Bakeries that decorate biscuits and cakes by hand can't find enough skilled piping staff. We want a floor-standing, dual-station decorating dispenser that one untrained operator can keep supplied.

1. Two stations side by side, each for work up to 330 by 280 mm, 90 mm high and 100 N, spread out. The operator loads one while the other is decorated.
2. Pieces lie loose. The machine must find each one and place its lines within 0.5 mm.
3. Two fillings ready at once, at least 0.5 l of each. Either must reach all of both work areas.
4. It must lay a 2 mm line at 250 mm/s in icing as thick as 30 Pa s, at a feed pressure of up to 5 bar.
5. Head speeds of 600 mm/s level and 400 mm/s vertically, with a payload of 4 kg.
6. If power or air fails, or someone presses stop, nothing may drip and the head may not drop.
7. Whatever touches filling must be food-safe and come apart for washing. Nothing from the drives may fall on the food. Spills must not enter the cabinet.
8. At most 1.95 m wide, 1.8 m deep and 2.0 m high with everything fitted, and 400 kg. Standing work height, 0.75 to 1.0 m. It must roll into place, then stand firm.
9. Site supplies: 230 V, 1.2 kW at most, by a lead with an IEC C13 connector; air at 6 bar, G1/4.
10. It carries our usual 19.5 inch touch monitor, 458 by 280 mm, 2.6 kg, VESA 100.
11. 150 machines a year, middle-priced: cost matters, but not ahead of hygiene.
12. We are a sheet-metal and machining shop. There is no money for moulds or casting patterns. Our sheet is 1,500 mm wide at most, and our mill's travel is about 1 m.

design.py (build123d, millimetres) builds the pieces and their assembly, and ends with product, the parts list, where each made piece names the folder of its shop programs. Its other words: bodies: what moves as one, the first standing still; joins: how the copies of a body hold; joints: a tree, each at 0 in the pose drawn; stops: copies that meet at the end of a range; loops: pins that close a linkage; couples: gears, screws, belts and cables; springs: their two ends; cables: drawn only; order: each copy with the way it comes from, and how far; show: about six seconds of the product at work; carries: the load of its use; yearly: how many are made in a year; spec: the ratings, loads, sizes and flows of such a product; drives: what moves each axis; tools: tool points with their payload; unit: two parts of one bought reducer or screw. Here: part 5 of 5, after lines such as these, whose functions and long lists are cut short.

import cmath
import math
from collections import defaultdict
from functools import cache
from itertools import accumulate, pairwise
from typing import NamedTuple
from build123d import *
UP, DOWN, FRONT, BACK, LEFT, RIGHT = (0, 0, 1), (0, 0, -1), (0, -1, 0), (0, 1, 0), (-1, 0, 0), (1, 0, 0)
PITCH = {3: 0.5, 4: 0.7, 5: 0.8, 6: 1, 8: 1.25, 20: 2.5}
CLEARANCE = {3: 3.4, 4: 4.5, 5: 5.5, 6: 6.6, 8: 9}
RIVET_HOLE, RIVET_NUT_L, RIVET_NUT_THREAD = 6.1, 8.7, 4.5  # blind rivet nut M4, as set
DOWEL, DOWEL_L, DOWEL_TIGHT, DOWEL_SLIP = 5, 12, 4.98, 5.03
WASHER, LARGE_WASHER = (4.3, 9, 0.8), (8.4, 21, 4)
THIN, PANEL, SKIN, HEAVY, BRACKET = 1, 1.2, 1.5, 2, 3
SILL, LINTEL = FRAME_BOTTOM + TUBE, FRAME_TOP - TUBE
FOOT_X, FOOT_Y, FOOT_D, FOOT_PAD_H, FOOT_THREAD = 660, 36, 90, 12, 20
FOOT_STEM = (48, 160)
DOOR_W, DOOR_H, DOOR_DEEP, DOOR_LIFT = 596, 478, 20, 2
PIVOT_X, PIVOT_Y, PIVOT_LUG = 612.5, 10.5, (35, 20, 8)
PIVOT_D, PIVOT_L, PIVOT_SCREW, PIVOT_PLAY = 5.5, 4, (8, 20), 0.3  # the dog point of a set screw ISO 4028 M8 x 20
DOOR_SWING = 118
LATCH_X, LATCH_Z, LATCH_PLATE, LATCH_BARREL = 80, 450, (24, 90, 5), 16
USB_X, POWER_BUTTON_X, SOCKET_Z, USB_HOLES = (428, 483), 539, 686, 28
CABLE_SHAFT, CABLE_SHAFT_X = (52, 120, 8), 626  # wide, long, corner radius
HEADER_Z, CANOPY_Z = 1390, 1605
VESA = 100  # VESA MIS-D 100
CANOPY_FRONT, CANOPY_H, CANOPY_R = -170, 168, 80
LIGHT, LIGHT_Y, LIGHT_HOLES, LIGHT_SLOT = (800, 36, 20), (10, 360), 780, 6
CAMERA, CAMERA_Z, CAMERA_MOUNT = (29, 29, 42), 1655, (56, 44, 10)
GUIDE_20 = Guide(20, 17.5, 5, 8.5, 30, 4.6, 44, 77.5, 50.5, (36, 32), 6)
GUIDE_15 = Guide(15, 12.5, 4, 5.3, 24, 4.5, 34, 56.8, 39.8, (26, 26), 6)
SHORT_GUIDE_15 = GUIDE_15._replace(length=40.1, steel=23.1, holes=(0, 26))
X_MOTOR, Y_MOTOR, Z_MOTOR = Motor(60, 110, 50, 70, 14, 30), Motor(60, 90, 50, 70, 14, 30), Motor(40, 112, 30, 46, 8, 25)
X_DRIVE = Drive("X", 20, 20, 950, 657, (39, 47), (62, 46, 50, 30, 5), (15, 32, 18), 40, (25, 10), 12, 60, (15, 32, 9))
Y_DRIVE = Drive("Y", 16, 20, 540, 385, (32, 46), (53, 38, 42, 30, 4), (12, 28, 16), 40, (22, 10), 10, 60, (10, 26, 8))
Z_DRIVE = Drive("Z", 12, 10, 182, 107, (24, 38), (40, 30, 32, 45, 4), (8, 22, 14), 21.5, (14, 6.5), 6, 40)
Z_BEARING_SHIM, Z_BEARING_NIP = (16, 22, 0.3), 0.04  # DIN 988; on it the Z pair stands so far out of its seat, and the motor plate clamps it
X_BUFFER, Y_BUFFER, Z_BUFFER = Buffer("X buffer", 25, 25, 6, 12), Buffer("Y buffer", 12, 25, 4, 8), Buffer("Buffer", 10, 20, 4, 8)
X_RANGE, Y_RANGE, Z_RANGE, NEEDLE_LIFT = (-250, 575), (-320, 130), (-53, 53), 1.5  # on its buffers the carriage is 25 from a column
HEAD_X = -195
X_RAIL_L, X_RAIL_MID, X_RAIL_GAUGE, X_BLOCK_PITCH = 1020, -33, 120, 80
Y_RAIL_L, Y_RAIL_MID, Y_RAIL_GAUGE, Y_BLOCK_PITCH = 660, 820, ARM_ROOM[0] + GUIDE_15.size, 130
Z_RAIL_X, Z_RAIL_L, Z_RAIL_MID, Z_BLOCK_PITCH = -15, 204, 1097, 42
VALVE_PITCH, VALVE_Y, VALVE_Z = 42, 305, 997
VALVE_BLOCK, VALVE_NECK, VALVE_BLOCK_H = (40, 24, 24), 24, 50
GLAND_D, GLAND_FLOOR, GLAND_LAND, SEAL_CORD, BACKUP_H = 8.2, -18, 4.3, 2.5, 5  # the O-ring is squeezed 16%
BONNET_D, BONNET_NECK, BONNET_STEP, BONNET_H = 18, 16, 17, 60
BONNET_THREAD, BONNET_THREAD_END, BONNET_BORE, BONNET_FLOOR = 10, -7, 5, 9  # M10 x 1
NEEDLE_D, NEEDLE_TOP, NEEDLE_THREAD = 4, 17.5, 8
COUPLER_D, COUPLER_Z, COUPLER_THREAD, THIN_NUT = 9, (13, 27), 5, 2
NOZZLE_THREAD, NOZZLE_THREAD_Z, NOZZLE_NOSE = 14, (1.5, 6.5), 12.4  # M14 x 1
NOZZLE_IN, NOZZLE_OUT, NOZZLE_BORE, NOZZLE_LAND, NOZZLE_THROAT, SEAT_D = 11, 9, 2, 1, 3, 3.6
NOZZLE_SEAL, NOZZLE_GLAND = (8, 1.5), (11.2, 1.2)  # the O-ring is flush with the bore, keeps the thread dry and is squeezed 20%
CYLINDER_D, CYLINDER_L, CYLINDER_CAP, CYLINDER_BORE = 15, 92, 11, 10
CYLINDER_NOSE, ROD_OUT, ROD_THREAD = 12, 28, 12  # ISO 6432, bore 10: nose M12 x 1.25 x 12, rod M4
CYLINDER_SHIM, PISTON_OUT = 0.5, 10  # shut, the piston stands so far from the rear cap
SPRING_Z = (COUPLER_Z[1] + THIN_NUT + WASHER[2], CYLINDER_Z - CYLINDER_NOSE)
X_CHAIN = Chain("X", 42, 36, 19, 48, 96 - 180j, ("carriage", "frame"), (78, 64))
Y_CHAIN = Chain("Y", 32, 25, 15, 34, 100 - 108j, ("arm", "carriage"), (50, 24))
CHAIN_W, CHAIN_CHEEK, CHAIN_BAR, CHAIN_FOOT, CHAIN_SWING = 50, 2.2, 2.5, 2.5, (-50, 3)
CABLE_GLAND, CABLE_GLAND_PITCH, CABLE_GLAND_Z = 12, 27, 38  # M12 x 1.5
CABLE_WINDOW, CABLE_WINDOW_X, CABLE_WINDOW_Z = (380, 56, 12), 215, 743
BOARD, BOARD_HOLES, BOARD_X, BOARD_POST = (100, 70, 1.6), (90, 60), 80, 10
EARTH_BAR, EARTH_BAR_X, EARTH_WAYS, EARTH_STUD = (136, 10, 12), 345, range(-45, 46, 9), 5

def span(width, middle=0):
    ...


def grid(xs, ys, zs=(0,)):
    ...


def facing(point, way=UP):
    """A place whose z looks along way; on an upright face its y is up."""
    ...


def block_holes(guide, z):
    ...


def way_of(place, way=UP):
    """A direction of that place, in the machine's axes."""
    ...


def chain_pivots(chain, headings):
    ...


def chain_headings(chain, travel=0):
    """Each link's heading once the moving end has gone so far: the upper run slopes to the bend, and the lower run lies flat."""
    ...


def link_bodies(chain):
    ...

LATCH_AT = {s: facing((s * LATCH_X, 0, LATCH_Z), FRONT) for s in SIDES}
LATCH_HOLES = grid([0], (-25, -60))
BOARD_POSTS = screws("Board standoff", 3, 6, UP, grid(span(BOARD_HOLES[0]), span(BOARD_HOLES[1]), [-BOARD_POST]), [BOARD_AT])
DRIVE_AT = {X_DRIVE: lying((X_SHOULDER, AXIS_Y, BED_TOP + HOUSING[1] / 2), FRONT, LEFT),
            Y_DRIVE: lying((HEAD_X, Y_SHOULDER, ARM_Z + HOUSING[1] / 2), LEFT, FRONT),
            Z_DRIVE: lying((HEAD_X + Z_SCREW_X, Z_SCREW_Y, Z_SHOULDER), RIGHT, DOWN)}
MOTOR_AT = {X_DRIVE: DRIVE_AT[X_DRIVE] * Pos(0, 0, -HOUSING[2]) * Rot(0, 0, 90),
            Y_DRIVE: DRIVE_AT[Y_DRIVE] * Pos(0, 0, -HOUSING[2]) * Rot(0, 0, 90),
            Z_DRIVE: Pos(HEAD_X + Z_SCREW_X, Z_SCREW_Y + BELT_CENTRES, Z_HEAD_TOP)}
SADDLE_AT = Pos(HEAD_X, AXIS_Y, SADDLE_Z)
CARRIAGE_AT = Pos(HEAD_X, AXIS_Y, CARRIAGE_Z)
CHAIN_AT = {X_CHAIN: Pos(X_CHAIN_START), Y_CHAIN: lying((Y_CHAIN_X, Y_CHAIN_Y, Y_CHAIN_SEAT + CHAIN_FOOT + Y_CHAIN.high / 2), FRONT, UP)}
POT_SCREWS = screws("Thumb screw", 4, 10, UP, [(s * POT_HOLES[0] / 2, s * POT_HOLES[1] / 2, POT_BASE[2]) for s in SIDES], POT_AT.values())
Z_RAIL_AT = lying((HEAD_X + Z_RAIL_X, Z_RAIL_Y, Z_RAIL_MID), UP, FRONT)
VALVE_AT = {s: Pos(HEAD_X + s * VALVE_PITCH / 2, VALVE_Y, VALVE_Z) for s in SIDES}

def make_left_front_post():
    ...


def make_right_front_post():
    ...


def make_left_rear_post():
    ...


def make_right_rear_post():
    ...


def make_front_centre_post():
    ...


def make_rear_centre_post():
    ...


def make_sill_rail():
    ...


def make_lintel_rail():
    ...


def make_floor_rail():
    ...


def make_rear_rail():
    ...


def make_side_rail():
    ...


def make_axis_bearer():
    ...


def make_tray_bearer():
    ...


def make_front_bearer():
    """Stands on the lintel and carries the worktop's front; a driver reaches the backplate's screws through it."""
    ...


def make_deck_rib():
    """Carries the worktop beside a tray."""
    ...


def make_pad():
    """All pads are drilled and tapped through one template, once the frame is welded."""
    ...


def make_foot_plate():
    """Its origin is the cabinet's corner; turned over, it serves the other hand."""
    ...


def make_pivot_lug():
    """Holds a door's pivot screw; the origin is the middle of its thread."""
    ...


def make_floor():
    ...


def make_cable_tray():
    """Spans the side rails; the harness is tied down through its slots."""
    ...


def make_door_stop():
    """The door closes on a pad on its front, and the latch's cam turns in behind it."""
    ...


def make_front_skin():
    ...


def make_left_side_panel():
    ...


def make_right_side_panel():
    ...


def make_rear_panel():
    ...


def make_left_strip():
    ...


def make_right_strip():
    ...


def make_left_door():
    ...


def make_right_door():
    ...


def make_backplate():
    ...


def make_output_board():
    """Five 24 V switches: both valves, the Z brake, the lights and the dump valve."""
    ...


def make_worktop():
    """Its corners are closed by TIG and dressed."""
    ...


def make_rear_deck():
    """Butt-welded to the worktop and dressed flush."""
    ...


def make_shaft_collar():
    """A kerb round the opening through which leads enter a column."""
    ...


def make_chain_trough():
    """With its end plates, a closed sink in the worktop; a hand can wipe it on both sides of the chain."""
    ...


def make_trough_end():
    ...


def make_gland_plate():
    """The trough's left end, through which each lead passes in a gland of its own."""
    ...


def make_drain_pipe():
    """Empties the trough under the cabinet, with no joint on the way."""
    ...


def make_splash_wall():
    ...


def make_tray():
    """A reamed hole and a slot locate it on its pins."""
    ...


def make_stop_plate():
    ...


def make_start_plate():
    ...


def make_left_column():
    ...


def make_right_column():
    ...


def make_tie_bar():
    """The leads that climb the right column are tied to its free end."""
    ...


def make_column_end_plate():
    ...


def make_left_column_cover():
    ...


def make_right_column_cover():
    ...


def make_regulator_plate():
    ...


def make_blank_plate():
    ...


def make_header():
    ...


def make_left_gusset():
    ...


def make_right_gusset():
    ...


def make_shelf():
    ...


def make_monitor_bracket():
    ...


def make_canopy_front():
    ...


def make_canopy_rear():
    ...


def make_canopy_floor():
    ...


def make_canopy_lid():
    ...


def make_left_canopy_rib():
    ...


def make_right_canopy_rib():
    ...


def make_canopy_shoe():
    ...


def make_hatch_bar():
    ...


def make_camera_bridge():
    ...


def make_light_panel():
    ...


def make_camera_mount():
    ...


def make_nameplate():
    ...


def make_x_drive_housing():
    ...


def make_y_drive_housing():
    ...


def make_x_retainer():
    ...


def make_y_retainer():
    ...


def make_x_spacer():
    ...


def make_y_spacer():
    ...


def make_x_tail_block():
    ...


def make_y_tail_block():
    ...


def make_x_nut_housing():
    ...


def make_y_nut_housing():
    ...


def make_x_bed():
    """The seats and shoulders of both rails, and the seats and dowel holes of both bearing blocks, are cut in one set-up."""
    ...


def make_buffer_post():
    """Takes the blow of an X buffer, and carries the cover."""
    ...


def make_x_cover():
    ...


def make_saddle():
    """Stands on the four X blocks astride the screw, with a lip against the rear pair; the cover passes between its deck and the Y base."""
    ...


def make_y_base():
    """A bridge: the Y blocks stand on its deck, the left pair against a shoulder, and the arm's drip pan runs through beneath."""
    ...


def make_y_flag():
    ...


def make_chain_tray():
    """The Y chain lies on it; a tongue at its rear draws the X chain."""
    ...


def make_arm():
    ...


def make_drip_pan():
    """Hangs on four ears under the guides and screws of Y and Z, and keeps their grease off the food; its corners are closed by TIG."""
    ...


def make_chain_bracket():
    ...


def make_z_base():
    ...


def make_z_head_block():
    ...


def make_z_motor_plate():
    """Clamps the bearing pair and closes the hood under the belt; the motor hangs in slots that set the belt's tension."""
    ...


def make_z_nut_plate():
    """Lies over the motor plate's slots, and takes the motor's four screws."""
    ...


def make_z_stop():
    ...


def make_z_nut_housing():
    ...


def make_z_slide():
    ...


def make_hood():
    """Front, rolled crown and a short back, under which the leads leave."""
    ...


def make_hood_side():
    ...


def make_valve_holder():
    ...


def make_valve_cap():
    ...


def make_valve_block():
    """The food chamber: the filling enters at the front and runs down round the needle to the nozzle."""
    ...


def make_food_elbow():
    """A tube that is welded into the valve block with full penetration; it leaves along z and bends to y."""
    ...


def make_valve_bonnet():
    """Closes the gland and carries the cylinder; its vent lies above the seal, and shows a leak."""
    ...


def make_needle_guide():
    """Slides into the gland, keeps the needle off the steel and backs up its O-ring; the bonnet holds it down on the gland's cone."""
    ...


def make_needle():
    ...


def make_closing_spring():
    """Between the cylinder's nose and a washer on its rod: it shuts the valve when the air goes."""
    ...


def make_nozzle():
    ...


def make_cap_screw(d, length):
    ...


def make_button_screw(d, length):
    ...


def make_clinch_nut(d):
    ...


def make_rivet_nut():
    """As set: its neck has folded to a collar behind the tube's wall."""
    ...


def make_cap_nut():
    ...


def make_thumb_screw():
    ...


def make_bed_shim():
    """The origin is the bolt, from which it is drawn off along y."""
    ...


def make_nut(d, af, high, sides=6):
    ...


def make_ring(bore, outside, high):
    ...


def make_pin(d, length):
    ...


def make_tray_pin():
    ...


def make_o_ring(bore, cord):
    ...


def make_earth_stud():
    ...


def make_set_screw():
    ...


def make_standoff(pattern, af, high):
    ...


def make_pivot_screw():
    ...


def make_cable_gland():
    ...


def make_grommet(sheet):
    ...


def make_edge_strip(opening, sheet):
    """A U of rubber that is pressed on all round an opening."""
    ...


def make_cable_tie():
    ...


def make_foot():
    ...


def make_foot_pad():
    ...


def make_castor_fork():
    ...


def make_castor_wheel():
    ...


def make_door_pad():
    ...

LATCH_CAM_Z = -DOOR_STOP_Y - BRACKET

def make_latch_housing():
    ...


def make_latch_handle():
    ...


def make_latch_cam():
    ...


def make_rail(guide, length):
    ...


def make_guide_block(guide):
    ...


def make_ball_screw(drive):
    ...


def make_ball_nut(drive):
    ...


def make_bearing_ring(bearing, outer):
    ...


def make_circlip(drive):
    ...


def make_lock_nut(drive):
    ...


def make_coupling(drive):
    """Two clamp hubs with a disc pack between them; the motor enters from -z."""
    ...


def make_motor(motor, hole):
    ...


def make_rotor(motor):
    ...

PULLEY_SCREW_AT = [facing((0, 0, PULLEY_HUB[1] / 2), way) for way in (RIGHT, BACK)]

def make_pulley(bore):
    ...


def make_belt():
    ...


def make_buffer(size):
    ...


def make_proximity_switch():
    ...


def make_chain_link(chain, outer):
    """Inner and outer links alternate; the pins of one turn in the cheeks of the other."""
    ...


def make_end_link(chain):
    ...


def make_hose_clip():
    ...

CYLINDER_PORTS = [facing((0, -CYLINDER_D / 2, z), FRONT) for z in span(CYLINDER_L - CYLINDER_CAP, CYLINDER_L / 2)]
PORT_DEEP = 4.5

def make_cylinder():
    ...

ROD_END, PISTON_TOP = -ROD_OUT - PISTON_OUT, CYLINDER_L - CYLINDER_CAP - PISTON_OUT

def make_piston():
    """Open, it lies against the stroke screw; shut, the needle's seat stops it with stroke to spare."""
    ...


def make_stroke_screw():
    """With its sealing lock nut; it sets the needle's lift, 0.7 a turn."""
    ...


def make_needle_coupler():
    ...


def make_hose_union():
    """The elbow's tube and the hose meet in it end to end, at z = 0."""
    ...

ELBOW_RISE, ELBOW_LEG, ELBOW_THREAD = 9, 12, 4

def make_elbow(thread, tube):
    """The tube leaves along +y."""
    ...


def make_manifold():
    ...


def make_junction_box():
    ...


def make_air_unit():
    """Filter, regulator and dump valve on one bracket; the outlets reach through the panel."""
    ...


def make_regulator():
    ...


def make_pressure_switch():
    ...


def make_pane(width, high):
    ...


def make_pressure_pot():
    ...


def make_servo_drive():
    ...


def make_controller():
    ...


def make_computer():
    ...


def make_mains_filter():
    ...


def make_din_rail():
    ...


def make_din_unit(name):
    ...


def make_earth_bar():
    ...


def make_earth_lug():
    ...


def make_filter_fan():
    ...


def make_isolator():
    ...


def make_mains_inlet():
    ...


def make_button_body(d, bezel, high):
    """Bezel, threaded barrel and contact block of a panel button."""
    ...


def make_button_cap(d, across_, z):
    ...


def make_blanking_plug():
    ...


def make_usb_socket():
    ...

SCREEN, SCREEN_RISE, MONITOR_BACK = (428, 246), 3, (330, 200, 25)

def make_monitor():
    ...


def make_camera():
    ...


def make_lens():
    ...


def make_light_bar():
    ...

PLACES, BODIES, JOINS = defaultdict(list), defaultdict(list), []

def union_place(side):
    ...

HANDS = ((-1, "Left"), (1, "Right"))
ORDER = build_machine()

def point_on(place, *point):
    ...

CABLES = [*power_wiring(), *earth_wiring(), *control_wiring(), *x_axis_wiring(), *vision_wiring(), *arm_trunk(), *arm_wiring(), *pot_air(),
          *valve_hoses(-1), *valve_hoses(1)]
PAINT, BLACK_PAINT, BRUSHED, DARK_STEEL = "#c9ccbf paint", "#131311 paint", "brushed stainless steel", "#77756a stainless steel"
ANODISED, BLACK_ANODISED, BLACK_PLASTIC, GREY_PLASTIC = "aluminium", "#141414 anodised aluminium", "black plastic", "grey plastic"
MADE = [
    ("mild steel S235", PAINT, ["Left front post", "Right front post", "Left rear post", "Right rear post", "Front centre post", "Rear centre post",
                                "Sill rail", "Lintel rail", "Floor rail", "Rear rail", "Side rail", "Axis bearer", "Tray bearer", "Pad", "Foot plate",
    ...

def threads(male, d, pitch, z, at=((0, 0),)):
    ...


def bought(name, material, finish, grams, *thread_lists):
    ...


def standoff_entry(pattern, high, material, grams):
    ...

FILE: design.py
def drive_entries(drive, motor, motor_grams, pair, grams):
    """The bought parts of one axis; grams: screw, nut, bearing pair."""
    name, journal = drive.name, drive.bearing[0]
    screw, bearings = f"ball screw and nut {drive.d} x {drive.lead}, C5, thread {drive.thread} long", f"angular contact bearing pair {pair} DB, sealed"
    entries = {
        f"{name} ball screw": bought(screw, "bearing steel", "bright steel", grams[0],
                                     threads(True, journal, 1, (-drive.journal_l, -drive.journal_l + drive.lock_nut[1] + 3))),
        f"{name} ball nut": bought(screw, "bearing steel", "grey steel", grams[1]),
        f"{name} bearing outer rings": bought(bearings, "bearing steel", "steel", 0.6 * grams[2]),
        f"{name} bearing inner rings": bought(bearings, "bearing steel", "steel", 0.4 * grams[2]),
        f"{name} lock nut": bought(f"bearing lock nut M{journal} x 1 with locking screw", "steel", "blackened steel", 0.07 * journal ** 2,
                                   threads(False, journal, 1, (0, drive.lock_nut[1]))),
        f"{name} motor": bought(motor, "aluminium", BLACK_PAINT, 0.8 * motor_grams),
        f"{name} rotor": bought(motor, "steel", "steel", 0.2 * motor_grams),
    }
    if drive.tail:
        tail = {"bought": "BEARING 6002" if drive is X_DRIVE else "BEARING 6000"}
        entries |= {f"{name} tail outer ring": tail, f"{name} tail inner ring": tail,
                    f"{name} circlip": bought(f"external circlip DIN 471, {drive.tail[0]}", "spring steel", "blackened steel",
                                              0.04 * drive.tail[0]) | {"flexible": True},
                    f"{name} coupling": bought(f"disc coupling with clamp hubs, {X_MOTOR.shaft} to {drive.end_d}, 4 N m", "aluminium", "aluminium",
                                               60)}
    return entries


def unit_entries(name, *parts):
    """One bought unit; each part as (piece, material, finish, grams, threads ...)."""
    return {piece: bought(name, *rest) for piece, *rest in parts}


PIECES = {
    **{piece: {"folder": piece.lower().replace(" ", "_"), "material": material, "finish": finish}
       for material, finish, pieces in MADE for piece in pieces},
    **{piece: {"bought": f"{standard} {piece.split()[-1]}", "finish": finish} for piece in PLACES
       for kind, standard, finish in (("Cap screw", "ISO4762", "#2c2c2c stainless steel"), ("Button screw", "ISO7380", "stainless steel"),
                                      ("Clinch nut", "CLINCH", "stainless steel")) if piece.startswith(kind)},
    "Dowel": {"bought": f"ISO2338 {DOWEL}x{DOWEL_L}"},
    "Set screw": {"bought": "ISO4026 M4x4"},
    "Needle seal": {"bought": f"ORING {NEEDLE_D}x{SEAL_CORD}", "material": "rubber FKM"},
    "Nozzle seal": {"bought": "ORING {}x{}".format(*NOZZLE_SEAL), "material": "rubber FKM"},
    "Jam nut": {"bought": "ISO4035 M4", "finish": "stainless steel"},
    "Cap nut": bought("domed cap nut DIN 1587 M4, stainless", "stainless steel 304", "stainless steel", 1.5, threads(False, 4, 0.7, (0, 5.5))),
    "Thumb screw": bought("knurled thumb screw M4 x 10, head 12, stainless", "stainless steel", "stainless steel", 6,
                          threads(True, 4, 0.7, (0, -POT_SCREWS.length))),
    "Large washer": bought("heavy washer DIN 7349, 8.4 x 21 x 4, stainless", "stainless steel", "stainless steel", 9),
    "Cable gland": bought("cable gland M12 x 1.5 for 3 to 6.5, IP68, with sealing ring", "PA6", GREY_PLASTIC, 3,
                          threads(True, CABLE_GLAND, 1.5, (0, -8))),
    "Gland nut": bought("gland lock nut M12 x 1.5", "brass", "nickel", 2, threads(False, CABLE_GLAND, 1.5, (0, 3))),
    "Needle coupler": bought("miniature floating joint M4, 9 x 14, 0.5 of side play, stainless", "stainless steel", "stainless steel", 5,
                             threads(False, NEEDLE_D, PITCH[NEEDLE_D], (0, COUPLER_THREAD),
                                     grid([0], [0], (0, COUPLER_Z[1] - COUPLER_Z[0] - COUPLER_THREAD)))),
    "Cylinder shim": bought("shim ring 12 x 16 x 0.5, stainless", "stainless steel", "stainless steel", 0.3),
    "Z bearing shim": bought("shim ring DIN 988, {} x {} x {}, chosen in steps of 0.05".format(*Z_BEARING_SHIM), "stainless steel",
                             "stainless steel", 0.4),
    "Bed shim": bought("slotted peelable shim 35 x 30 x 2, slot 9, stainless", "stainless steel", "stainless steel", 14),
    "Rivet nut": bought("blind rivet nut M4, small countersunk head, sheet 0.5-3, steel", "steel", "zinc steel", 1.1,
                        threads(False, 4, 0.7, (RIVET_NUT_THREAD - RIVET_NUT_L, -RIVET_NUT_L))) | {"set": True},
    "Earth stud": {"bought": "STUD M5x12"},
    "Earth nut": {"bought": "ISO4032 M5"},
    "Toothed washer": bought("toothed lock washer DIN 6798 A 5.3", "spring steel", "zinc steel", 0.2),
    "Washer M4": {"bought": "ISO7089 M4"},
    "Foot nut": {"bought": f"ISO4032 M{FOOT_THREAD}"},
    "Tray pin": bought("headed pin ISO 2341 A 6 x 8, stainless", "stainless steel 304", "stainless steel", 3),
    "Pivot screw": bought("set screw with dog point ISO 4028 M8 x 20", "stainless steel", "stainless steel", 5.5,
                          threads(True, 8, 1.25, (0, PIVOT_L - PIVOT_SCREW[1]))),
    "Pivot washer": bought("nylon thrust washer 8.2 x 14 x 2", "PA6", BLACK_PLASTIC, 0.2),
    "Board standoff": standoff_entry(BOARD_POSTS, BOARD_POST, "brass", 2),
    "Monitor grommet": bought("rubber grommet for a 25 mm hole, 25 x 19, 1 mm panel", "rubber", "black rubber", 3),
    **{f"{name} edging": bought(f"clip-on edge protection strip for sheet of {sheet}, cut to length", "rubber EPDM", "black rubber", grams)
       for name, sheet, grams in (("Window", HEAVY, 15), ("Canopy", SKIN + HEAVY, 7))},
    "Cable tie": bought("nylon cable tie 4.8 wide, drawn tight and cut off", "PA6", BLACK_PLASTIC, 1),
    "Door pad": bought("self-adhesive foam tape 15 x 3, 60 long", "foam", "black rubber", 0.4),
    **unit_entries("levelling foot M20 x 110, base 90, 1000 kg", ("Foot", "steel", "chrome", 650, threads(True, FOOT_THREAD, 2.5, FOOT_STEM)),
                   ("Foot pad", "rubber", "#b8500f rubber", 90)),
    **unit_entries("swivel castor, top plate 72 x 72, 62 x 30 nylon, 150 kg", ("Castor fork", "steel", "zinc steel", 380),
                   ("Castor wheel", "PA6", "#b5aa85 plastic", 80)),
    **unit_entries("flush swing-handle cam latch 90 x 24, quarter turn, with key lock",
                   ("Latch housing", "zinc", BLACK_PAINT, 70, threads(False, 3, 0.5, (0, LATCH_PLATE[2] - 0.6), LATCH_HOLES)),
                   ("Latch handle", "zinc", BLACK_PAINT, 45, threads(False, 4, 0.7, (LATCH_CAM_Z - 2.8, LATCH_CAM_Z + 7)))),
    "Latch cam": bought("latch cam 44, square 7", "steel", "zinc steel", 20),
    "X rail": bought(f"profile rail 20, {X_RAIL_L} long", "bearing steel", "ground steel", 2255),
    "Y rail": bought(f"profile rail 15, low, hard chrome plated, {Y_RAIL_L} long", "bearing steel", "chrome", 825),
    "Z rail": bought(f"profile rail 15, low, hard chrome plated, {Z_RAIL_L} long", "bearing steel", "chrome", 255),
    **{piece: bought(f"profile rail carriage {g.size}, {kind}", "bearing steel", "ground steel", grams,
                     threads(False, g.screw, PITCH[g.screw], (0, -g.hole_depth), block_holes(g, g.height)))
       for piece, g, kind, grams in (("Guide block 20", GUIDE_20, "standard, 17.8 kN", 300), ("Guide block 15", GUIDE_15, "low, 7.8 kN", 150),
                                     ("Short guide block 15", SHORT_GUIDE_15, "low and short, 5.3 kN", 90))},
    **drive_entries(X_DRIVE, "AC servo motor 60 flange, 400 W, 1.27 N m, 3000 rpm, 17-bit encoder", 1300, 7002, (2310, 380, 62)),
    **drive_entries(Y_DRIVE, "AC servo motor 60 flange, 200 W, 0.64 N m, 3000 rpm, 17-bit encoder", 900, 7001, (845, 250, 44)),
    **drive_entries(Z_DRIVE, "AC servo motor 40 flange, 100 W, 0.32 N m, 3000 rpm, 17-bit encoder, spring brake", 700, 708, (170, 130, 24)),
    "Screw pulley": bought("timing pulley 3M, 24 teeth, bore 6", "aluminium", "aluminium", 16, threads(False, 4, 0.7, (3, 8), PULLEY_SCREW_AT)),
    "Motor pulley": bought("timing pulley 3M, 24 teeth, bore 8", "aluminium", "aluminium", 15, threads(False, 4, 0.7, (4, 8), PULLEY_SCREW_AT)),
    "Z belt": bought("timing belt 192-3M-9", "rubber", "black rubber", 5),
    **{b.name: bought(f"polyurethane buffer {b.d} x {b.high}, stud M{b.thread}", "TPU", "#b02018 rubber", grams,
                      threads(True, b.thread, PITCH[b.thread], (0, -b.stud))) for b, grams in ((X_BUFFER, 20), (Y_BUFFER, 5), (Z_BUFFER, 3))},
    "Proximity switch": bought("inductive proximity sensor, block type, 24 V NPN, range 5 on steel and aluminium alike (factor 1)", "PBT",
                               "#b01c18 plastic", 20),
    **{f"{chain.name} chain {kind} link": bought(f"cable chain {chain.high} x {CHAIN_W}, pitch {chain.pitch}, {chain.links} links", "PA6",
                                                 BLACK_PLASTIC, grams)
       for chain, grams in ((X_CHAIN, 16), (Y_CHAIN, 10)) for kind in ("end", "inner", "outer")},
    "Hose clip": bought("nylon loop clip for a bundle of 15", "PA6", BLACK_PLASTIC, 1),
    **unit_entries("round air cylinder 10 x 50, double acting, with stroke screw in its rear cap, 47 N at 6 bar",
                   ("Valve cylinder", "stainless steel", "stainless steel", 55, threads(True, CYLINDER_NOSE, 1.25, (0, -CYLINDER_NOSE)),
                    threads(False, 5, 0.8, (0, -PORT_DEEP), CYLINDER_PORTS), threads(False, 4, 0.7, (CYLINDER_L, CYLINDER_L - CYLINDER_CAP))),
                   ("Stroke screw", "stainless steel", "stainless steel", 3, threads(True, 4, 0.7, (CYLINDER_L, PISTON_TOP + NEEDLE_LIFT))),
                   ("Valve piston", "stainless steel", "stainless steel", 18, threads(True, NEEDLE_D, 0.7, (ROD_END + ROD_THREAD, ROD_END)))),
    "Air elbow": bought("miniature swivel push-in elbow M5, tube 4, with sealing ring", "PBT", BLACK_PLASTIC, 4,
                        threads(True, 5, 0.8, (0, -ELBOW_THREAD))),
    "Hose union": bought("hygienic clamp union, tube 8 to food hose 10 x 8, 10 bar", "stainless steel 316", "stainless steel", 19),
    "Solenoid manifold": bought("manifold with two spring-return 5/2 solenoid valves 24 V 2.5 W and push-in ports", "aluminium", "aluminium", 280),
    "Junction box": bought("passive distribution box, six M8 sockets", "PBT", BLACK_PLASTIC, 70),
    "Air unit": bought("air filter regulator G1/4 with dump valve 24 V 3 W and three outlets", "aluminium", "aluminium", 700),
    "Regulator": bought("panel air regulator 0.05 to 0.5 MPa, relieving, with backflow and push-in ports", "aluminium", "#b9b9b4 plastic", 140,
                        threads(True, 24, 1.5, (-SKIN, 8))),
    "Regulator nut": bought("panel nut M24 x 1.5", "aluminium", "aluminium", 5, threads(False, 24, 1.5, (0, 6))),
    **unit_entries("digital pressure gauge 31 x 31, 24 V, 0 to 1 MPa", ("Pressure switch", "PBT", "white plastic", 40),
                   ("Pressure display", "PC", BLACK_PLASTIC, 2)),
    "Pressure pot": bought("stainless pressure pot 0.6 l, 6 bar, with foot, bottom outlet, clamped lid and relief valve", "stainless steel 316",
                           "stainless steel", 1300),
    "Servo drive": bought("AC servo drive 230 V, to 400 W, 2.8 A, 8.4 A peak, with safe torque off, quick stop and brake output", "aluminium",
                          GREY_PLASTIC, 850),
    "Motion controller": bought("motion controller 24 V 15 W, four pulse axes, 16 inputs, 16 outputs", "steel", BLACK_PAINT, 500),
    "Computer": bought("fanless vision computer 24 V 60 W, two PoE camera ports", "aluminium", BLACK_ANODISED, 2400),
    "Mains filter": bought("mains filter 250 V 10 A", "steel", "zinc steel", 250),
    "DIN rail": bought("mounting rail 35 x 7.5, 540 long", "steel", "zinc steel", 180),
    "Contactor": bought("contactor 12 A, coil 24 V, with mirror contact and rail clip", "PA6", GREY_PLASTIC, 350),
    "Safety relay": bought("two-channel safety relay 24 V with instant and delayed contacts, feedback loop, manual reset and rail clip", "PA6",
                           "yellow plastic", 330),
    "Power supply": bought("power supply 230 V to 24 V 240 W with rail clip", "aluminium", "aluminium", 1000),
    "Terminal row": bought("terminal blocks for mains, 24 V and earth, fused, with rail clip", "PA6", GREY_PLASTIC, 220),
    "Breaker": bought("residual-current circuit breaker 2-pole C10 30 mA with rail clip", "PA6", "white plastic", 200),
    "Earth bar": bought(f"brass earth bar, {len(EARTH_WAYS)} ways", "brass", "brass", 120),
    "Earth lug": bought("ring terminal M5 for the earth wire", "copper", "tin", 2),
    "Filter fan": bought("filter fan 120 mm, 24 V 5 W, with guard", "ABS", GREY_PLASTIC, 350),
    "Isolator": bought("rotary mains switch 2-pole 230 V 25 A, with shrouded terminals", "PA6", "red plastic", 150),
    "Mains inlet": bought("mains inlet IEC 60320 C14 with drawer for a 10 A fuse, flange with two screws at 40", "PA6", BLACK_PLASTIC, 15),
    **unit_entries("emergency stop 22 mm with metal bezel, 40 mm mushroom, twist release, 2 NC",
                   ("Stop button body", "PA6", "chrome", 45, threads(True, 22, 1.5, (0, -12))), ("Stop button cap", "PA6", "#d42015 plastic", 15)),
    **unit_entries("lit push button 22 mm, amber, 24 V, 1 NO", ("Reset button body", "zinc", "chrome", 40, threads(True, 22, 1.5, (0, -12))),
                   ("Reset button cap", "PC", "#f5a400 plastic", 4)),
    **unit_entries("stainless push switch, 12 mm bush, 1 NO",
                   ("Small button body", "stainless steel", "stainless steel", 9, threads(True, 12, 1, (0, -12))),
                   ("Small button cap", "stainless steel", DARK_STEEL, 2)),
    "Panel nut M22": bought("panel nut M22 x 1.5", "PA6", BLACK_PLASTIC, 3, threads(False, 22, 1.5, (0, 5))),
    "Panel nut M12": bought("panel nut M12 x 1", "brass", "nickel", 1.4, threads(False, 12, 1, (0, 3))),
    "Blanking plug": bought("blanking plug M12 x 1, head 22", "stainless steel", DARK_STEEL, 14, threads(True, 12, 1, (0, -8))),
    "USB socket": bought("USB A panel socket with lead", "PVC", BLACK_PLASTIC, 20, threads(False, 3, 0.5, (0, -7), grid(span(USB_HOLES), [0]))),
    **unit_entries("19.5 inch touch monitor 24 V 20 W, VESA 100",
                   ("Monitor", "ABS", "#1d1d1d plastic", 2000, threads(False, 4, 0.7, (0, 9), grid(span(VESA), span(VESA)))),
                   ("Monitor screen", "PC", "#0b0b0b plastic", 600)),
    "Camera": bought("GigE camera 12 megapixel, C-mount, PoE 3 W", "aluminium", BLACK_ANODISED, 90, threads(False, 25.4, 0.79, (0, 5)),
                     threads(False, 3, 0.5, (0, -4.5), [facing((x, CAMERA[1] / 2, CAMERA[2] / 2), BACK) for x in span(20)])),
    "Lens": bought("C-mount lens 12 mm", "aluminium", BLACK_ANODISED, 70, threads(True, 25.4, 0.79, (0, 4))),
    "Light bar": bought("LED bar light 24 V 14 W with shatterproof diffuser", "aluminium", "#dcded6 plastic", 550,
                        threads(False, 4, 0.7, (0, 9), grid(span(LIGHT_HOLES), [0]))),
}
PIECES["Valve block"]["threads"] = (threads(False, BONNET_THREAD, 1, (0, BONNET_THREAD_END - 2))
                                    + threads(False, NOZZLE_THREAD, 1, (-VALVE_BLOCK_H, NOZZLE_THREAD_Z[1] + 2 - VALVE_BLOCK_H)))
PIECES["Valve bonnet"]["threads"] = threads(True, BONNET_THREAD, 1, (-2, BONNET_THREAD_END))
PIECES["Nozzle"]["threads"] = threads(True, NOZZLE_THREAD, 1, NOZZLE_THREAD_Z)


def copies(piece, shape):
    return [place * shape for place in PLACES[piece]]


if __name__ == "__main__":
    assembly = Compound(children=[
        *copies("Left front post", make_left_front_post()),  # Left front post
        *copies("Right front post", make_right_front_post()),  # Right front post
        *copies("Left rear post", make_left_rear_post()),  # Left rear post
        *copies("Right rear post", make_right_rear_post()),  # Right rear post
        *copies("Front centre post", make_front_centre_post()),  # Front centre post
        *copies("Rear centre post", make_rear_centre_post()),  # Rear centre post
        *copies("Sill rail", make_sill_rail()),  # Sill rail
        *copies("Lintel rail", make_lintel_rail()),  # Lintel rail
        *copies("Floor rail", make_floor_rail()),  # Floor rail
        *copies("Rear rail", make_rear_rail()),  # Rear rail
        *copies("Side rail", make_side_rail()),  # Side rail
        *copies("Axis bearer", make_axis_bearer()),  # Axis bearer
        *copies("Tray bearer", make_tray_bearer()),  # Tray bearer
        *copies("Pad", make_pad()),  # Pad
        *copies("Foot plate", make_foot_plate()),  # Foot plate
        *copies("Pivot lug", make_pivot_lug()),  # Pivot lug
        *copies("Column end plate", make_column_end_plate()),  # Column end plate
        *copies("Canopy shoe", make_canopy_shoe()),  # Canopy shoe
        *copies("Hatch bar", make_hatch_bar()),  # Hatch bar
        *copies("Floor", make_floor()),  # Floor
        *copies("Cable tray", make_cable_tray()),  # Cable tray
        *copies("Front bearer", make_front_bearer()),  # Front bearer
        *copies("Deck rib", make_deck_rib()),  # Deck rib
        *copies("Door stop", make_door_stop()),  # Door stop
        *copies("Front skin", make_front_skin()),  # Front skin
        *copies("Left side panel", make_left_side_panel()),  # Left side panel
        *copies("Right side panel", make_right_side_panel()),  # Right side panel
        *copies("Rear panel", make_rear_panel()),  # Rear panel
        *copies("Left strip", make_left_strip()),  # Left strip
        *copies("Right strip", make_right_strip()),  # Right strip
        *copies("Left column", make_left_column()),  # Left column
        *copies("Right column", make_right_column()),  # Right column
        *copies("Tie bar", make_tie_bar()),  # Tie bar
        *copies("Left column cover", make_left_column_cover()),  # Left column cover
        *copies("Right column cover", make_right_column_cover()),  # Right column cover
        *copies("Header", make_header()),  # Header
        *copies("Left gusset", make_left_gusset()),  # Left gusset
        *copies("Right gusset", make_right_gusset()),  # Right gusset
        *copies("Canopy front", make_canopy_front()),  # Canopy front
        *copies("Canopy rear", make_canopy_rear()),  # Canopy rear
        *copies("Canopy floor", make_canopy_floor()),  # Canopy floor
        *copies("Canopy lid", make_canopy_lid()),  # Canopy lid
        *copies("Left canopy rib", make_left_canopy_rib()),  # Left canopy rib
        *copies("Right canopy rib", make_right_canopy_rib()),  # Right canopy rib
        *copies("Camera bridge", make_camera_bridge()),  # Camera bridge
        *copies("Left door", make_left_door()),  # Left door
        *copies("Right door", make_right_door()),  # Right door
        *copies("Shelf", make_shelf()),  # Shelf
        *copies("X cover", make_x_cover()),  # X cover
        *copies("Monitor bracket", make_monitor_bracket()),  # Monitor bracket
        *copies("Y flag", make_y_flag()),  # Y flag
        *copies("Chain tray", make_chain_tray()),  # Chain tray
        *copies("Chain bracket", make_chain_bracket()),  # Chain bracket
        *copies("Backplate", make_backplate()),  # Backplate
        *copies("X bed", make_x_bed()),  # X bed
        *copies("Buffer post", make_buffer_post()),  # Buffer post
        *copies("Worktop", make_worktop()),  # Worktop
        *copies("Rear deck", make_rear_deck()),  # Rear deck
        *copies("Chain trough", make_chain_trough()),  # Chain trough
        *copies("Trough end", make_trough_end()),  # Trough end
        *copies("Gland plate", make_gland_plate()),  # Gland plate
        *copies("Drain pipe", make_drain_pipe()),  # Drain pipe
        *copies("Shaft collar", make_shaft_collar()),  # Shaft collar
        *copies("Splash wall", make_splash_wall()),  # Splash wall
        *copies("Hood", make_hood()),  # Hood
        *copies("Hood side", make_hood_side()),  # Hood side
        *copies("Drip pan", make_drip_pan()),  # Drip pan
        *copies("Z motor plate", make_z_motor_plate()),  # Z motor plate
        *copies("Z nut plate", make_z_nut_plate()),  # Z nut plate
        *copies("X retainer", make_x_retainer()),  # X retainer
        *copies("Y retainer", make_y_retainer()),  # Y retainer
        *copies("X spacer", make_x_spacer()),  # X spacer
        *copies("Y spacer", make_y_spacer()),  # Y spacer
        *copies("Stop plate", make_stop_plate()),  # Stop plate
        *copies("Start plate", make_start_plate()),  # Start plate
        *copies("Regulator plate", make_regulator_plate()),  # Regulator plate
        *copies("Blank plate", make_blank_plate()),  # Blank plate
        *copies("Valve block", make_valve_block()),  # Valve block
        *copies("Food elbow", make_food_elbow()),  # Food elbow
        *copies("Closing spring", make_closing_spring()),  # Closing spring
        *copies("Valve bonnet", make_valve_bonnet()),  # Valve bonnet
        *copies("Needle", make_needle()),  # Needle
        *copies("Nozzle", make_nozzle()),  # Nozzle
        *copies("X drive housing", make_x_drive_housing()),  # X drive housing
        *copies("Y drive housing", make_y_drive_housing()),  # Y drive housing

        *copies("X tail block", make_x_tail_block()),  # X tail block
        *copies("Y tail block", make_y_tail_block()),  # Y tail block
        *copies("X nut housing", make_x_nut_housing()),  # X nut housing
        *copies("Y nut housing", make_y_nut_housing()),  # Y nut housing
        *copies("Z nut housing", make_z_nut_housing()),  # Z nut housing
        *copies("Z head block", make_z_head_block()),  # Z head block
        *copies("Camera mount", make_camera_mount()),  # Camera mount
        *copies("Valve holder", make_valve_holder()),  # Valve holder
        *copies("Valve cap", make_valve_cap()),  # Valve cap
        *copies("Tray", make_tray()),  # Tray
        *copies("Saddle", make_saddle()),  # Saddle
        *copies("Y base", make_y_base()),  # Y base
        *copies("Z base", make_z_base()),  # Z base
        *copies("Z stop", make_z_stop()),  # Z stop
        *copies("Z slide", make_z_slide()),  # Z slide
        *copies("Arm", make_arm()),  # Arm
        *copies("Light panel", make_light_panel()),  # Light panel
        *copies("Nameplate", make_nameplate()),  # Nameplate
        *copies("Needle guide", make_needle_guide()),  # Needle guide
        *copies("Output board", make_output_board()),  # Output board
        *copies("Cap screw M6x16", make_cap_screw(6, 16)),  # Cap screw M6x16
        *copies("Clinch nut M4", make_clinch_nut(4)),  # Clinch nut M4
        *copies("Clinch nut M3", make_clinch_nut(3)),  # Clinch nut M3
        *copies("Button screw M4x6", make_button_screw(4, 6)),  # Button screw M4x6
        *copies("Button screw M4x8", make_button_screw(4, 8)),  # Button screw M4x8
        *copies("Button screw M3x6", make_button_screw(3, 6)),  # Button screw M3x6
        *copies("Cap screw M4x16", make_cap_screw(4, 16)),  # Cap screw M4x16
        *copies("Button screw M4x12", make_button_screw(4, 12)),  # Button screw M4x12
        *copies("Cap screw M8x25", make_cap_screw(8, 25)),  # Cap screw M8x25
        *copies("Cap screw M5x20", make_cap_screw(5, 20)),  # Cap screw M5x20
        *copies("Cap screw M4x10", make_cap_screw(4, 10)),  # Cap screw M4x10
        *copies("Cap screw M5x16", make_cap_screw(5, 16)),  # Cap screw M5x16
        *copies("Cap screw M6x60", make_cap_screw(6, 60)),  # Cap screw M6x60
        *copies("Cap screw M3x10", make_cap_screw(3, 10)),  # Cap screw M3x10
        *copies("Cap screw M5x30", make_cap_screw(5, 30)),  # Cap screw M5x30
        *copies("Button screw M5x10", make_button_screw(5, 10)),  # Button screw M5x10
        *copies("Cap screw M4x12", make_cap_screw(4, 12)),  # Cap screw M4x12
        *copies("Button screw M4x10", make_button_screw(4, 10)),  # Button screw M4x10
        *copies("Cap screw M4x20", make_cap_screw(4, 20)),  # Cap screw M4x20
        *copies("Cap screw M8x10", make_cap_screw(8, 10)),  # Cap screw M8x10
        *copies("Clinch nut M5", make_clinch_nut(5)),  # Clinch nut M5
        *copies("Cap screw M8x20", make_cap_screw(8, 20)),  # Cap screw M8x20
        *copies("Button screw M5x8", make_button_screw(5, 8)),  # Button screw M5x8
        *copies("Button screw M3x5", make_button_screw(3, 5)),  # Button screw M3x5
        *copies("Cap screw M6x40", make_cap_screw(6, 40)),  # Cap screw M6x40
        *copies("Cap screw M6x20", make_cap_screw(6, 20)),  # Cap screw M6x20
        *copies("Cap screw M4x30", make_cap_screw(4, 30)),  # Cap screw M4x30
        *copies("Button screw M5x12", make_button_screw(5, 12)),  # Button screw M5x12
        *copies("Dowel", make_pin(DOWEL, DOWEL_L)),  # Dowel
        *copies("Set screw", make_set_screw()),  # Set screw
        *copies("Needle seal", make_o_ring(NEEDLE_D, SEAL_CORD)),  # Needle seal
        *copies("Nozzle seal", make_o_ring(*NOZZLE_SEAL)),  # Nozzle seal
        *copies("Jam nut", make_nut(NEEDLE_D, 7, THIN_NUT)),  # Jam nut
        *copies("Cap nut", make_cap_nut()),  # Cap nut
        *copies("Thumb screw", make_thumb_screw()),  # Thumb screw
        *copies("Large washer", make_ring(*LARGE_WASHER)),  # Large washer
        *copies("Cable gland", make_cable_gland()),  # Cable gland
        *copies("Gland nut", make_nut(CABLE_GLAND, 15, 3)),  # Gland nut
        *copies("Needle coupler", make_needle_coupler()),  # Needle coupler
        *copies("Cylinder shim", make_ring(CYLINDER_NOSE + 0.1, BONNET_NECK, CYLINDER_SHIM)),  # Cylinder shim
        *copies("Z bearing shim", make_ring(*Z_BEARING_SHIM)),  # Z bearing shim
        *copies("Bed shim", make_bed_shim()),  # Bed shim
        *copies("Rivet nut", make_rivet_nut()),  # Rivet nut
        *copies("Earth stud", make_earth_stud()),  # Earth stud
        *copies("Earth nut", make_nut(EARTH_STUD, 8, 4.7)),  # Earth nut
        *copies("Toothed washer", make_ring(5.3, 10, 0.6)),  # Toothed washer
        *copies("Washer M4", make_ring(*WASHER)),  # Washer M4
        *copies("Foot nut", make_nut(FOOT_THREAD, 30, 18)),  # Foot nut
        *copies("Tray pin", make_tray_pin()),  # Tray pin
        *copies("Pivot screw", make_pivot_screw()),  # Pivot screw
        *copies("Pivot washer", make_ring(PIVOT_SCREW[0] + 0.2, 14, DOOR_LIFT)),  # Pivot washer
        *copies("Board standoff", make_standoff(BOARD_POSTS, 5.5, BOARD_POST)),  # Board standoff
        *copies("Monitor grommet", make_grommet(THIN)),  # Monitor grommet
        *copies("Window edging", make_edge_strip(CABLE_WINDOW, HEAVY)),  # Window edging
        *copies("Canopy edging", make_edge_strip(CABLE_SHAFT, SKIN + HEAVY)),  # Canopy edging
        *copies("Cable tie", make_cable_tie()),  # Cable tie
        *copies("Door pad", make_door_pad()),  # Door pad
        *copies("Foot", make_foot()),  # Foot
        *copies("Foot pad", make_foot_pad()),  # Foot pad
        *copies("Castor fork", make_castor_fork()),  # Castor fork
        *copies("Castor wheel", make_castor_wheel()),  # Castor wheel
        *copies("Latch housing", make_latch_housing()),  # Latch housing
        *copies("Latch handle", make_latch_handle()),  # Latch handle
        *copies("Latch cam", make_latch_cam()),  # Latch cam
        *copies("X rail", make_rail(GUIDE_20, X_RAIL_L)),  # X rail
        *copies("Y rail", make_rail(GUIDE_15, Y_RAIL_L)),  # Y rail
        *copies("Z rail", make_rail(GUIDE_15, Z_RAIL_L)),  # Z rail
        *copies("Guide block 20", make_guide_block(GUIDE_20)),  # Guide block 20
        *copies("Guide block 15", make_guide_block(GUIDE_15)),  # Guide block 15
        *copies("Short guide block 15", make_guide_block(SHORT_GUIDE_15)),  # Short guide block 15
        *copies("X ball screw", make_ball_screw(X_DRIVE)),  # X ball screw
        *copies("X ball nut", make_ball_nut(X_DRIVE)),  # X ball nut
        *copies("X bearing outer rings", make_bearing_ring(X_DRIVE.bearing, outer=True)),  # X bearing outer rings
        *copies("X bearing inner rings", make_bearing_ring(X_DRIVE.bearing, outer=False)),  # X bearing inner rings
        *copies("X lock nut", make_lock_nut(X_DRIVE)),  # X lock nut
        *copies("X motor", make_motor(X_MOTOR, CLEARANCE[5])),  # X motor
        *copies("X rotor", make_rotor(X_MOTOR)),  # X rotor
        *copies("X tail outer ring", make_bearing_ring(X_DRIVE.tail, outer=True)),  # X tail outer ring
        *copies("X tail inner ring", make_bearing_ring(X_DRIVE.tail, outer=False)),  # X tail inner ring
        *copies("X circlip", make_circlip(X_DRIVE)),  # X circlip
        *copies("X coupling", make_coupling(X_DRIVE)),  # X coupling
        *copies("Y ball screw", make_ball_screw(Y_DRIVE)),  # Y ball screw
        *copies("Y ball nut", make_ball_nut(Y_DRIVE)),  # Y ball nut
        *copies("Y bearing outer rings", make_bearing_ring(Y_DRIVE.bearing, outer=True)),  # Y bearing outer rings
        *copies("Y bearing inner rings", make_bearing_ring(Y_DRIVE.bearing, outer=False)),  # Y bearing inner rings
        *copies("Y lock nut", make_lock_nut(Y_DRIVE)),  # Y lock nut
        *copies("Y motor", make_motor(Y_MOTOR, CLEARANCE[5])),  # Y motor
        *copies("Y rotor", make_rotor(Y_MOTOR)),  # Y rotor
        *copies("Y tail outer ring", make_bearing_ring(Y_DRIVE.tail, outer=True)),  # Y tail outer ring
        *copies("Y tail inner ring", make_bearing_ring(Y_DRIVE.tail, outer=False)),  # Y tail inner ring
        *copies("Y circlip", make_circlip(Y_DRIVE)),  # Y circlip
        *copies("Y coupling", make_coupling(Y_DRIVE)),  # Y coupling
        *copies("Z ball screw", make_ball_screw(Z_DRIVE)),  # Z ball screw
        *copies("Z ball nut", make_ball_nut(Z_DRIVE)),  # Z ball nut
        *copies("Z bearing outer rings", make_bearing_ring(Z_DRIVE.bearing, outer=True)),  # Z bearing outer rings
        *copies("Z bearing inner rings", make_bearing_ring(Z_DRIVE.bearing, outer=False)),  # Z bearing inner rings
        *copies("Z lock nut", make_lock_nut(Z_DRIVE)),  # Z lock nut
        *copies("Z motor", make_motor(Z_MOTOR, CLEARANCE[4])),  # Z motor
        *copies("Z rotor", make_rotor(Z_MOTOR)),  # Z rotor
        *copies("Screw pulley", make_pulley(Z_DRIVE.end_d)),  # Screw pulley
        *copies("Motor pulley", make_pulley(Z_MOTOR.shaft)),  # Motor pulley
        *copies("Z belt", make_belt()),  # Z belt
        *copies("X buffer", make_buffer(X_BUFFER)),  # X buffer
        *copies("Y buffer", make_buffer(Y_BUFFER)),  # Y buffer
        *copies("Buffer", make_buffer(Z_BUFFER)),  # Buffer
        *copies("Proximity switch", make_proximity_switch()),  # Proximity switch
        *copies("X chain end link", make_end_link(X_CHAIN)),  # X chain end link
        *copies("X chain inner link", make_chain_link(X_CHAIN, outer=False)),  # X chain inner link
        *copies("X chain outer link", make_chain_link(X_CHAIN, outer=True)),  # X chain outer link
        *copies("Y chain end link", make_end_link(Y_CHAIN)),  # Y chain end link
        *copies("Y chain inner link", make_chain_link(Y_CHAIN, outer=False)),  # Y chain inner link
        *copies("Y chain outer link", make_chain_link(Y_CHAIN, outer=True)),  # Y chain outer link
        *copies("Hose clip", make_hose_clip()),  # Hose clip
        *copies("Valve cylinder", make_cylinder()),  # Valve cylinder
        *copies("Valve piston", make_piston()),  # Valve piston
        *copies("Stroke screw", make_stroke_screw()),  # Stroke screw
        *copies("Hose union", make_hose_union()),  # Hose union
        *copies("Air elbow", make_elbow(5, 4)),  # Air elbow
        *copies("Solenoid manifold", make_manifold()),  # Solenoid manifold
        *copies("Junction box", make_junction_box()),  # Junction box
        *copies("Air unit", make_air_unit()),  # Air unit
        *copies("Regulator", make_regulator()),  # Regulator
        *copies("Regulator nut", make_nut(24, 30, 6, sides=8)),  # Regulator nut
        *copies("Pressure switch", make_pressure_switch()),  # Pressure switch
        *copies("Pressure display", make_pane(23, 15)),  # Pressure display
        *copies("Pressure pot", make_pressure_pot()),  # Pressure pot
        *copies("Servo drive", make_servo_drive()),  # Servo drive
        *copies("Motion controller", make_controller()),  # Motion controller
        *copies("Computer", make_computer()),  # Computer
        *copies("Mains filter", make_mains_filter()),  # Mains filter
        *copies("DIN rail", make_din_rail()),  # DIN rail
        *copies("Contactor", make_din_unit("Contactor")),  # Contactor
        *copies("Safety relay", make_din_unit("Safety relay")),  # Safety relay
        *copies("Power supply", make_din_unit("Power supply")),  # Power supply
        *copies("Terminal row", make_din_unit("Terminal row")),  # Terminal row
        *copies("Breaker", make_din_unit("Breaker")),  # Breaker
        *copies("Earth bar", make_earth_bar()),  # Earth bar
        *copies("Earth lug", make_earth_lug()),  # Earth lug
        *copies("Filter fan", make_filter_fan()),  # Filter fan
        *copies("Isolator", make_isolator()),  # Isolator
        *copies("Mains inlet", make_mains_inlet()),  # Mains inlet
        *copies("Stop button body", make_button_body(22, 30, 11)),  # Stop button body
        *copies("Stop button cap", make_button_cap(22, 40, (16, 32))),  # Stop button cap
        *copies("Reset button body", make_button_body(22, 30, 7)),  # Reset button body
        *copies("Reset button cap", make_button_cap(22, 22, (8, 12))),  # Reset button cap
        *copies("Small button body", make_button_body(12, 15, 2)),  # Small button body
        *copies("Small button cap", make_button_cap(12, 10, (2.5, 4))),  # Small button cap
        *copies("Panel nut M22", make_nut(22, 27, 5)),  # Panel nut M22
        *copies("Panel nut M12", make_nut(12, 14, 3)),  # Panel nut M12
        *copies("Blanking plug", make_blanking_plug()),  # Blanking plug
        *copies("USB socket", make_usb_socket()),  # USB socket
        *copies("Monitor", make_monitor()),  # Monitor
        *copies("Monitor screen", make_pane(*SCREEN)),  # Monitor screen
        *copies("Camera", make_camera()),  # Camera
        *copies("Lens", make_lens()),  # Lens
        *copies("Light bar", make_light_bar()),  # Light bar
    ])


def slide(name, on, moves, at, axis, travel):
    return {"name": name, "type": "slide", "on": on, "moves": moves, "at": at.position, "axis": axis, "range": travel}


def hinge(name, on, at, **more):
    return {"name": name, "type": "hinge", "on": on, "moves": name, "at": at.position, "axis": way_of(at), **more}


def thrust(torque, drive):
    """Newtons from a motor's N m, at 90% efficiency."""
    return round(2000 * math.pi * 0.9 * torque / drive.lead)


def closing_pivot(chain):
    """The pivot in the bend, where the halves that hang on each end meet."""
    return sum(heading > -90 for heading in chain_headings(chain))


def free_links(chain):
    """Each link between the ends, with the neighbour that it hangs on."""
    return [(k, k - 1 if k < closing_pivot(chain) else k + 1) for k in range(1, chain.links - 1)]


def pivot_at(chain, k):
    point = chain_pivots(chain, chain_headings(chain))[k]
    return CHAIN_AT[chain] * facing((point.real, 0, point.imag), FRONT)


def chain_hinges(chain):
    bodies, drawn = link_bodies(chain), chain_headings(chain)
    return [hinge(bodies[k], bodies[on], pivot_at(chain, max(k, on)),
                  range=sorted(round((k - on) * end - drawn[k] + drawn[on], 1) for end in CHAIN_SWING), limp=True)
            for k, on in free_links(chain)]


def chain_loop(chain):
    k = closing_pivot(chain)
    return {"between": link_bodies(chain)[k - 1:k + 1], "at": pivot_at(chain, k).position, "axis": way_of(pivot_at(chain, k))}


def chain_pose(chain, travel):
    turned_by = [now - drawn for now, drawn in zip(chain_headings(chain, travel), chain_headings(chain))]
    return {link_bodies(chain)[k]: round(turned_by[k] - turned_by[on], 2) for k, on in free_links(chain)[1:-1]}


def traverse(points, speed):
    steps = []
    for a, b in pairwise(Vector(p) for p in points):
        count = math.ceil((b - a).length / 25)
        for at in (a + (b - a) * (k + 1) / count for k in range(count)):
            x, y = round(at.X, 1), round(at.Y, 1)
            steps.append({"move": {"X": x, "Y": y, **chain_pose(X_CHAIN, x), **chain_pose(Y_CHAIN, -y)},
                          "seconds": round((b - a).length / count / speed, 3), "steady": True})
    return steps


def pipe(needle, start, x, y):
    return [*traverse([start, (x, y)], 350), {"move": {"Z": -47}, "seconds": 0.3}, {"move": {needle: NEEDLE_LIFT}, "seconds": 0.15},
            *traverse([(x, y), (x + 120, y), (x + 60, y + 100), (x, y)], 280),
            {"move": {needle: 0}, "seconds": 0.15}, {"move": {"Z": 20}, "seconds": 0.3}]


BISCUITS = ((-100, -220), (350, -240))

product = {
    "name": "Dual-station food decorating robot",
    "yearly": 150,
    "pieces": PIECES,
    "bodies": BODIES,
    "joins": JOINS,
    "joints": [
        # From buffer to buffer; the limit switches end the working travel before that
        slide("X", "frame", "carriage", SADDLE_AT, RIGHT, X_RANGE),
        slide("Y", "carriage", "arm", CARRIAGE_AT * Pos(0, 0, GUIDE_15.height), BACK, Y_RANGE),
        slide("Z", "arm", "slide", Z_RAIL_AT, UP, Z_RANGE),
        *[slide(f"{hand.lower()} needle", "slide", f"{hand.lower()} needle", VALVE_AT[side], UP, (0, NEEDLE_LIFT)) for side, hand in HANDS],
        hinge("X screw", "frame", DRIVE_AT[X_DRIVE]),
        hinge("Y screw", "arm", DRIVE_AT[Y_DRIVE]),
        hinge("Z screw", "arm", DRIVE_AT[Z_DRIVE]),
        hinge("Z rotor", "arm", MOTOR_AT[Z_DRIVE]),
        *[hinge(f"{hand.lower()} door", "frame", facing((side * PIVOT_X, PIVOT_Y, SILL), (0, 0, side)), range=(0, DOOR_SWING),
                after={f"{hand.lower()} latch": 90}) for side, hand in HANDS],
        *[hinge(f"{hand.lower()} latch", f"{hand.lower()} door", facing(LATCH_AT[side].position, (0, -side, 0)), range=(0, 90),
                holds_by=[f"Latch housing-{k}", f"Latch handle-{k}"]) for k, (side, hand) in enumerate(HANDS, 1)],
        *chain_hinges(X_CHAIN),
        *chain_hinges(Y_CHAIN),
    ],
    "stops": [
        {"joint": "X", "at": X_RANGE[0], "between": ["X buffer-1", "Buffer post-1"]},
        {"joint": "X", "at": X_RANGE[1], "between": ["X buffer-3", "Buffer post-3"]},
        {"joint": "Y", "at": Y_RANGE[1], "between": ["Y buffer-1", "Y tail block-1"]},
        {"joint": "Y", "at": Y_RANGE[0], "between": ["Y buffer-3", "Y drive housing-1"]},
        {"joint": "Z", "at": Z_RANGE[0], "between": ["Buffer-1", "Z stop-1"]},
        {"joint": "Z", "at": Z_RANGE[1], "between": ["Buffer-3", "Z head block-1"]},
        *[stop for k, (_, hand) in enumerate(HANDS, 1) for stop in (
            {"joint": f"{hand.lower()} needle", "at": 0, "between": [f"Needle-{k}", f"Nozzle-{k}"]},
            {"joint": f"{hand.lower()} needle", "at": NEEDLE_LIFT, "between": [f"Valve piston-{k}", f"Stroke screw-{k}"]},
            {"joint": f"{hand.lower()} door", "at": 0, "between": [f"{hand} door-1", f"Door stop-{k}"]},
            {"joint": f"{hand.lower()} door", "at": DOOR_SWING, "between": [f"{hand} door-1", "Front skin-1"]})],
    ],
    "springs": [{"copy": f"Closing spring-{k}", "from": [f"{hand.lower()} needle", point_on(VALVE_AT[side], 0, 0, SPRING_Z[0])],
                 "to": ["slide", point_on(VALVE_AT[side], 0, 0, SPRING_Z[1])]} for k, (side, hand) in enumerate(HANDS, 1)],
    "couples": [
        {"follows": "X screw", "drive": "X", "ratio": 360 / X_DRIVE.lead, "between": ["X ball screw-1", "X ball nut-1"], "unit": True},
        {"follows": "Y screw", "drive": "Y", "ratio": -360 / Y_DRIVE.lead, "between": ["Y ball screw-1", "Y ball nut-1"], "unit": True},
        {"follows": "Z screw", "drive": "Z", "ratio": 360 / Z_DRIVE.lead, "between": ["Z ball screw-1", "Z ball nut-1"], "unit": True},
        {"follows": "Z rotor", "drive": "Z screw", "between": ["Motor pulley-1", "Screw pulley-1"], "belt": "Z belt-1"},
    ],
    "drives": [
        {"joint": "X", "by": ["X motor-1", "X rotor-1"], "rated": thrust(1.27, X_DRIVE), "peak": thrust(3.8, X_DRIVE), "speed": 600},
        {"joint": "Y", "by": ["Y motor-1", "Y rotor-1"], "rated": thrust(0.64, Y_DRIVE), "peak": thrust(1.9, Y_DRIVE), "speed": 600},
        {"joint": "Z", "by": ["Z motor-1", "Z rotor-1"], "rated": thrust(0.32, Z_DRIVE), "peak": thrust(0.95, Z_DRIVE), "speed": 400, "brake": True},
        *[{"joint": f"{hand.lower()} needle", "by": [f"Valve cylinder-{k}", f"Valve piston-{k}"], "rated": 28, "peak": 40, "speed": 100}
          for k, (_, hand) in enumerate(HANDS, 1)],
    ],
    "tools": [{"on": "Z slide-1", "at": (HEAD_X, VALVE_Y, VALVE_Z - VALVE_BLOCK_H - NOZZLE_OUT), "payload_kg": 4}],
    "loops": [chain_loop(chain) for chain in CHAIN_AT],
    # Supply rails
    #   230 V, 10 A: fused inlet, isolator, breaker, filter, terminal row; 3 x 1 mm2 (power_wiring).
    #   Earth, 2.5 mm2: inlet to the bar, and on to frame, worktop, portal, doors and panels (earth_wiring); motors by their cables' fourth core.
    #   230 V switched, 5 A: two contactors in series feed the three servo drives (2.8 A each, 8.4 A peak).
    #   24 V, 10 A: the power supply feeds computer 2.5 A (with monitor 0.8 A and cameras 0.3 A), controller 0.6 A, both fans 0.4 A and safety relay.
    #   24 V switched, 2 A: the safety relay's delayed contacts feed both contactors' coils, the drives' STO inputs and the output board.
    # Motors
    #   X: drive 1, 4 x 0.75 mm2 and encoder cable up the right column (x_axis_wiring).
    #   Y and Z: drives 2 and 3, 4 x 0.75 mm2 and encoder cables through both chains (arm_trunk). The controller commands each drive (control_wiring).
    # Output board; the Z drive switches the brake's channel, the controller the others (control_wiring)
    #   Z brake 0.3 A and both valve solenoids 0.1 A: their own trunk through the chains (arm_trunk), front junction box, M8 leads (arm_wiring).
    #   Lights 1.2 A: up the right column (vision_wiring). Dump valve 0.13 A: to the air unit (pot_air).
    # Inputs of the controller
    #   Three X switches (x_axis_wiring); both gauges (pot_air); start button and the safety relay's stop signal (control_wiring).
    #   Three Y and two Z switches on unswitched 24 V: rear junction box (arm_wiring), a second trunk (arm_trunk) and the board.
    # Computer: cameras over PoE, monitor supply and video (vision_wiring); USB sockets, power button and Ethernet to the controller (control_wiring).
    # Stop button (2 NC) and reset go to the safety relay (control_wiring); stop category 1 of EN 60204-1
    #   At once: each drive brakes by its quick-stop input, the Z drive closes its brake, and the controller clears its outputs and waits for Start.
    #   After 0.2 s: STO, both contactors and the output board drop; the air is dumped, and the springs keep the needles shut.
    #   Reset works only while the mirror contacts of both contactors are closed (their 4-core leads, power_wiring).
    # Air, 0.6 MPa: air unit to the manifold (arm_trunk) and on to the cylinders (valve_hoses); through the regulators to the pots (pot_air).
    "cables": CABLES,
    "order": ORDER,
    "show": [{"light": True, "seconds": 0.3}, *pipe("left needle", (0, 0), *BISCUITS[0]), *pipe("right needle", BISCUITS[0], *BISCUITS[1]),
             *traverse([BISCUITS[1], (0, 0)], 350), {"move": {"Z": 0}, "seconds": 0.2}],
    "carries": [{"on": ["Tray-1", "Tray-2"], "newtons": 100}],
    "spec": {
        "grams": 300000,
        "size": [None, None, CANOPY_Z + CANOPY_H], "volts": 230, "watts": 1200, "mates": [["Monitor bracket-1", f"VESA {VESA}"]],
        "flows": [{"of": "icing", "bar": 5, "in": point_on(union_place(side), 0, 0, -2),
                   "out": point_on(VALVE_AT[side], 0, 0, NOZZLE_LAND - VALVE_BLOCK_H - NOZZLE_OUT),
                   "open": {f"{hand.lower()} needle": NEEDLE_LIFT}, "shut": {f"{hand.lower()} needle": 0}, "bore": NOZZLE_BORE}
                  for side, hand in HANDS],
    },
}
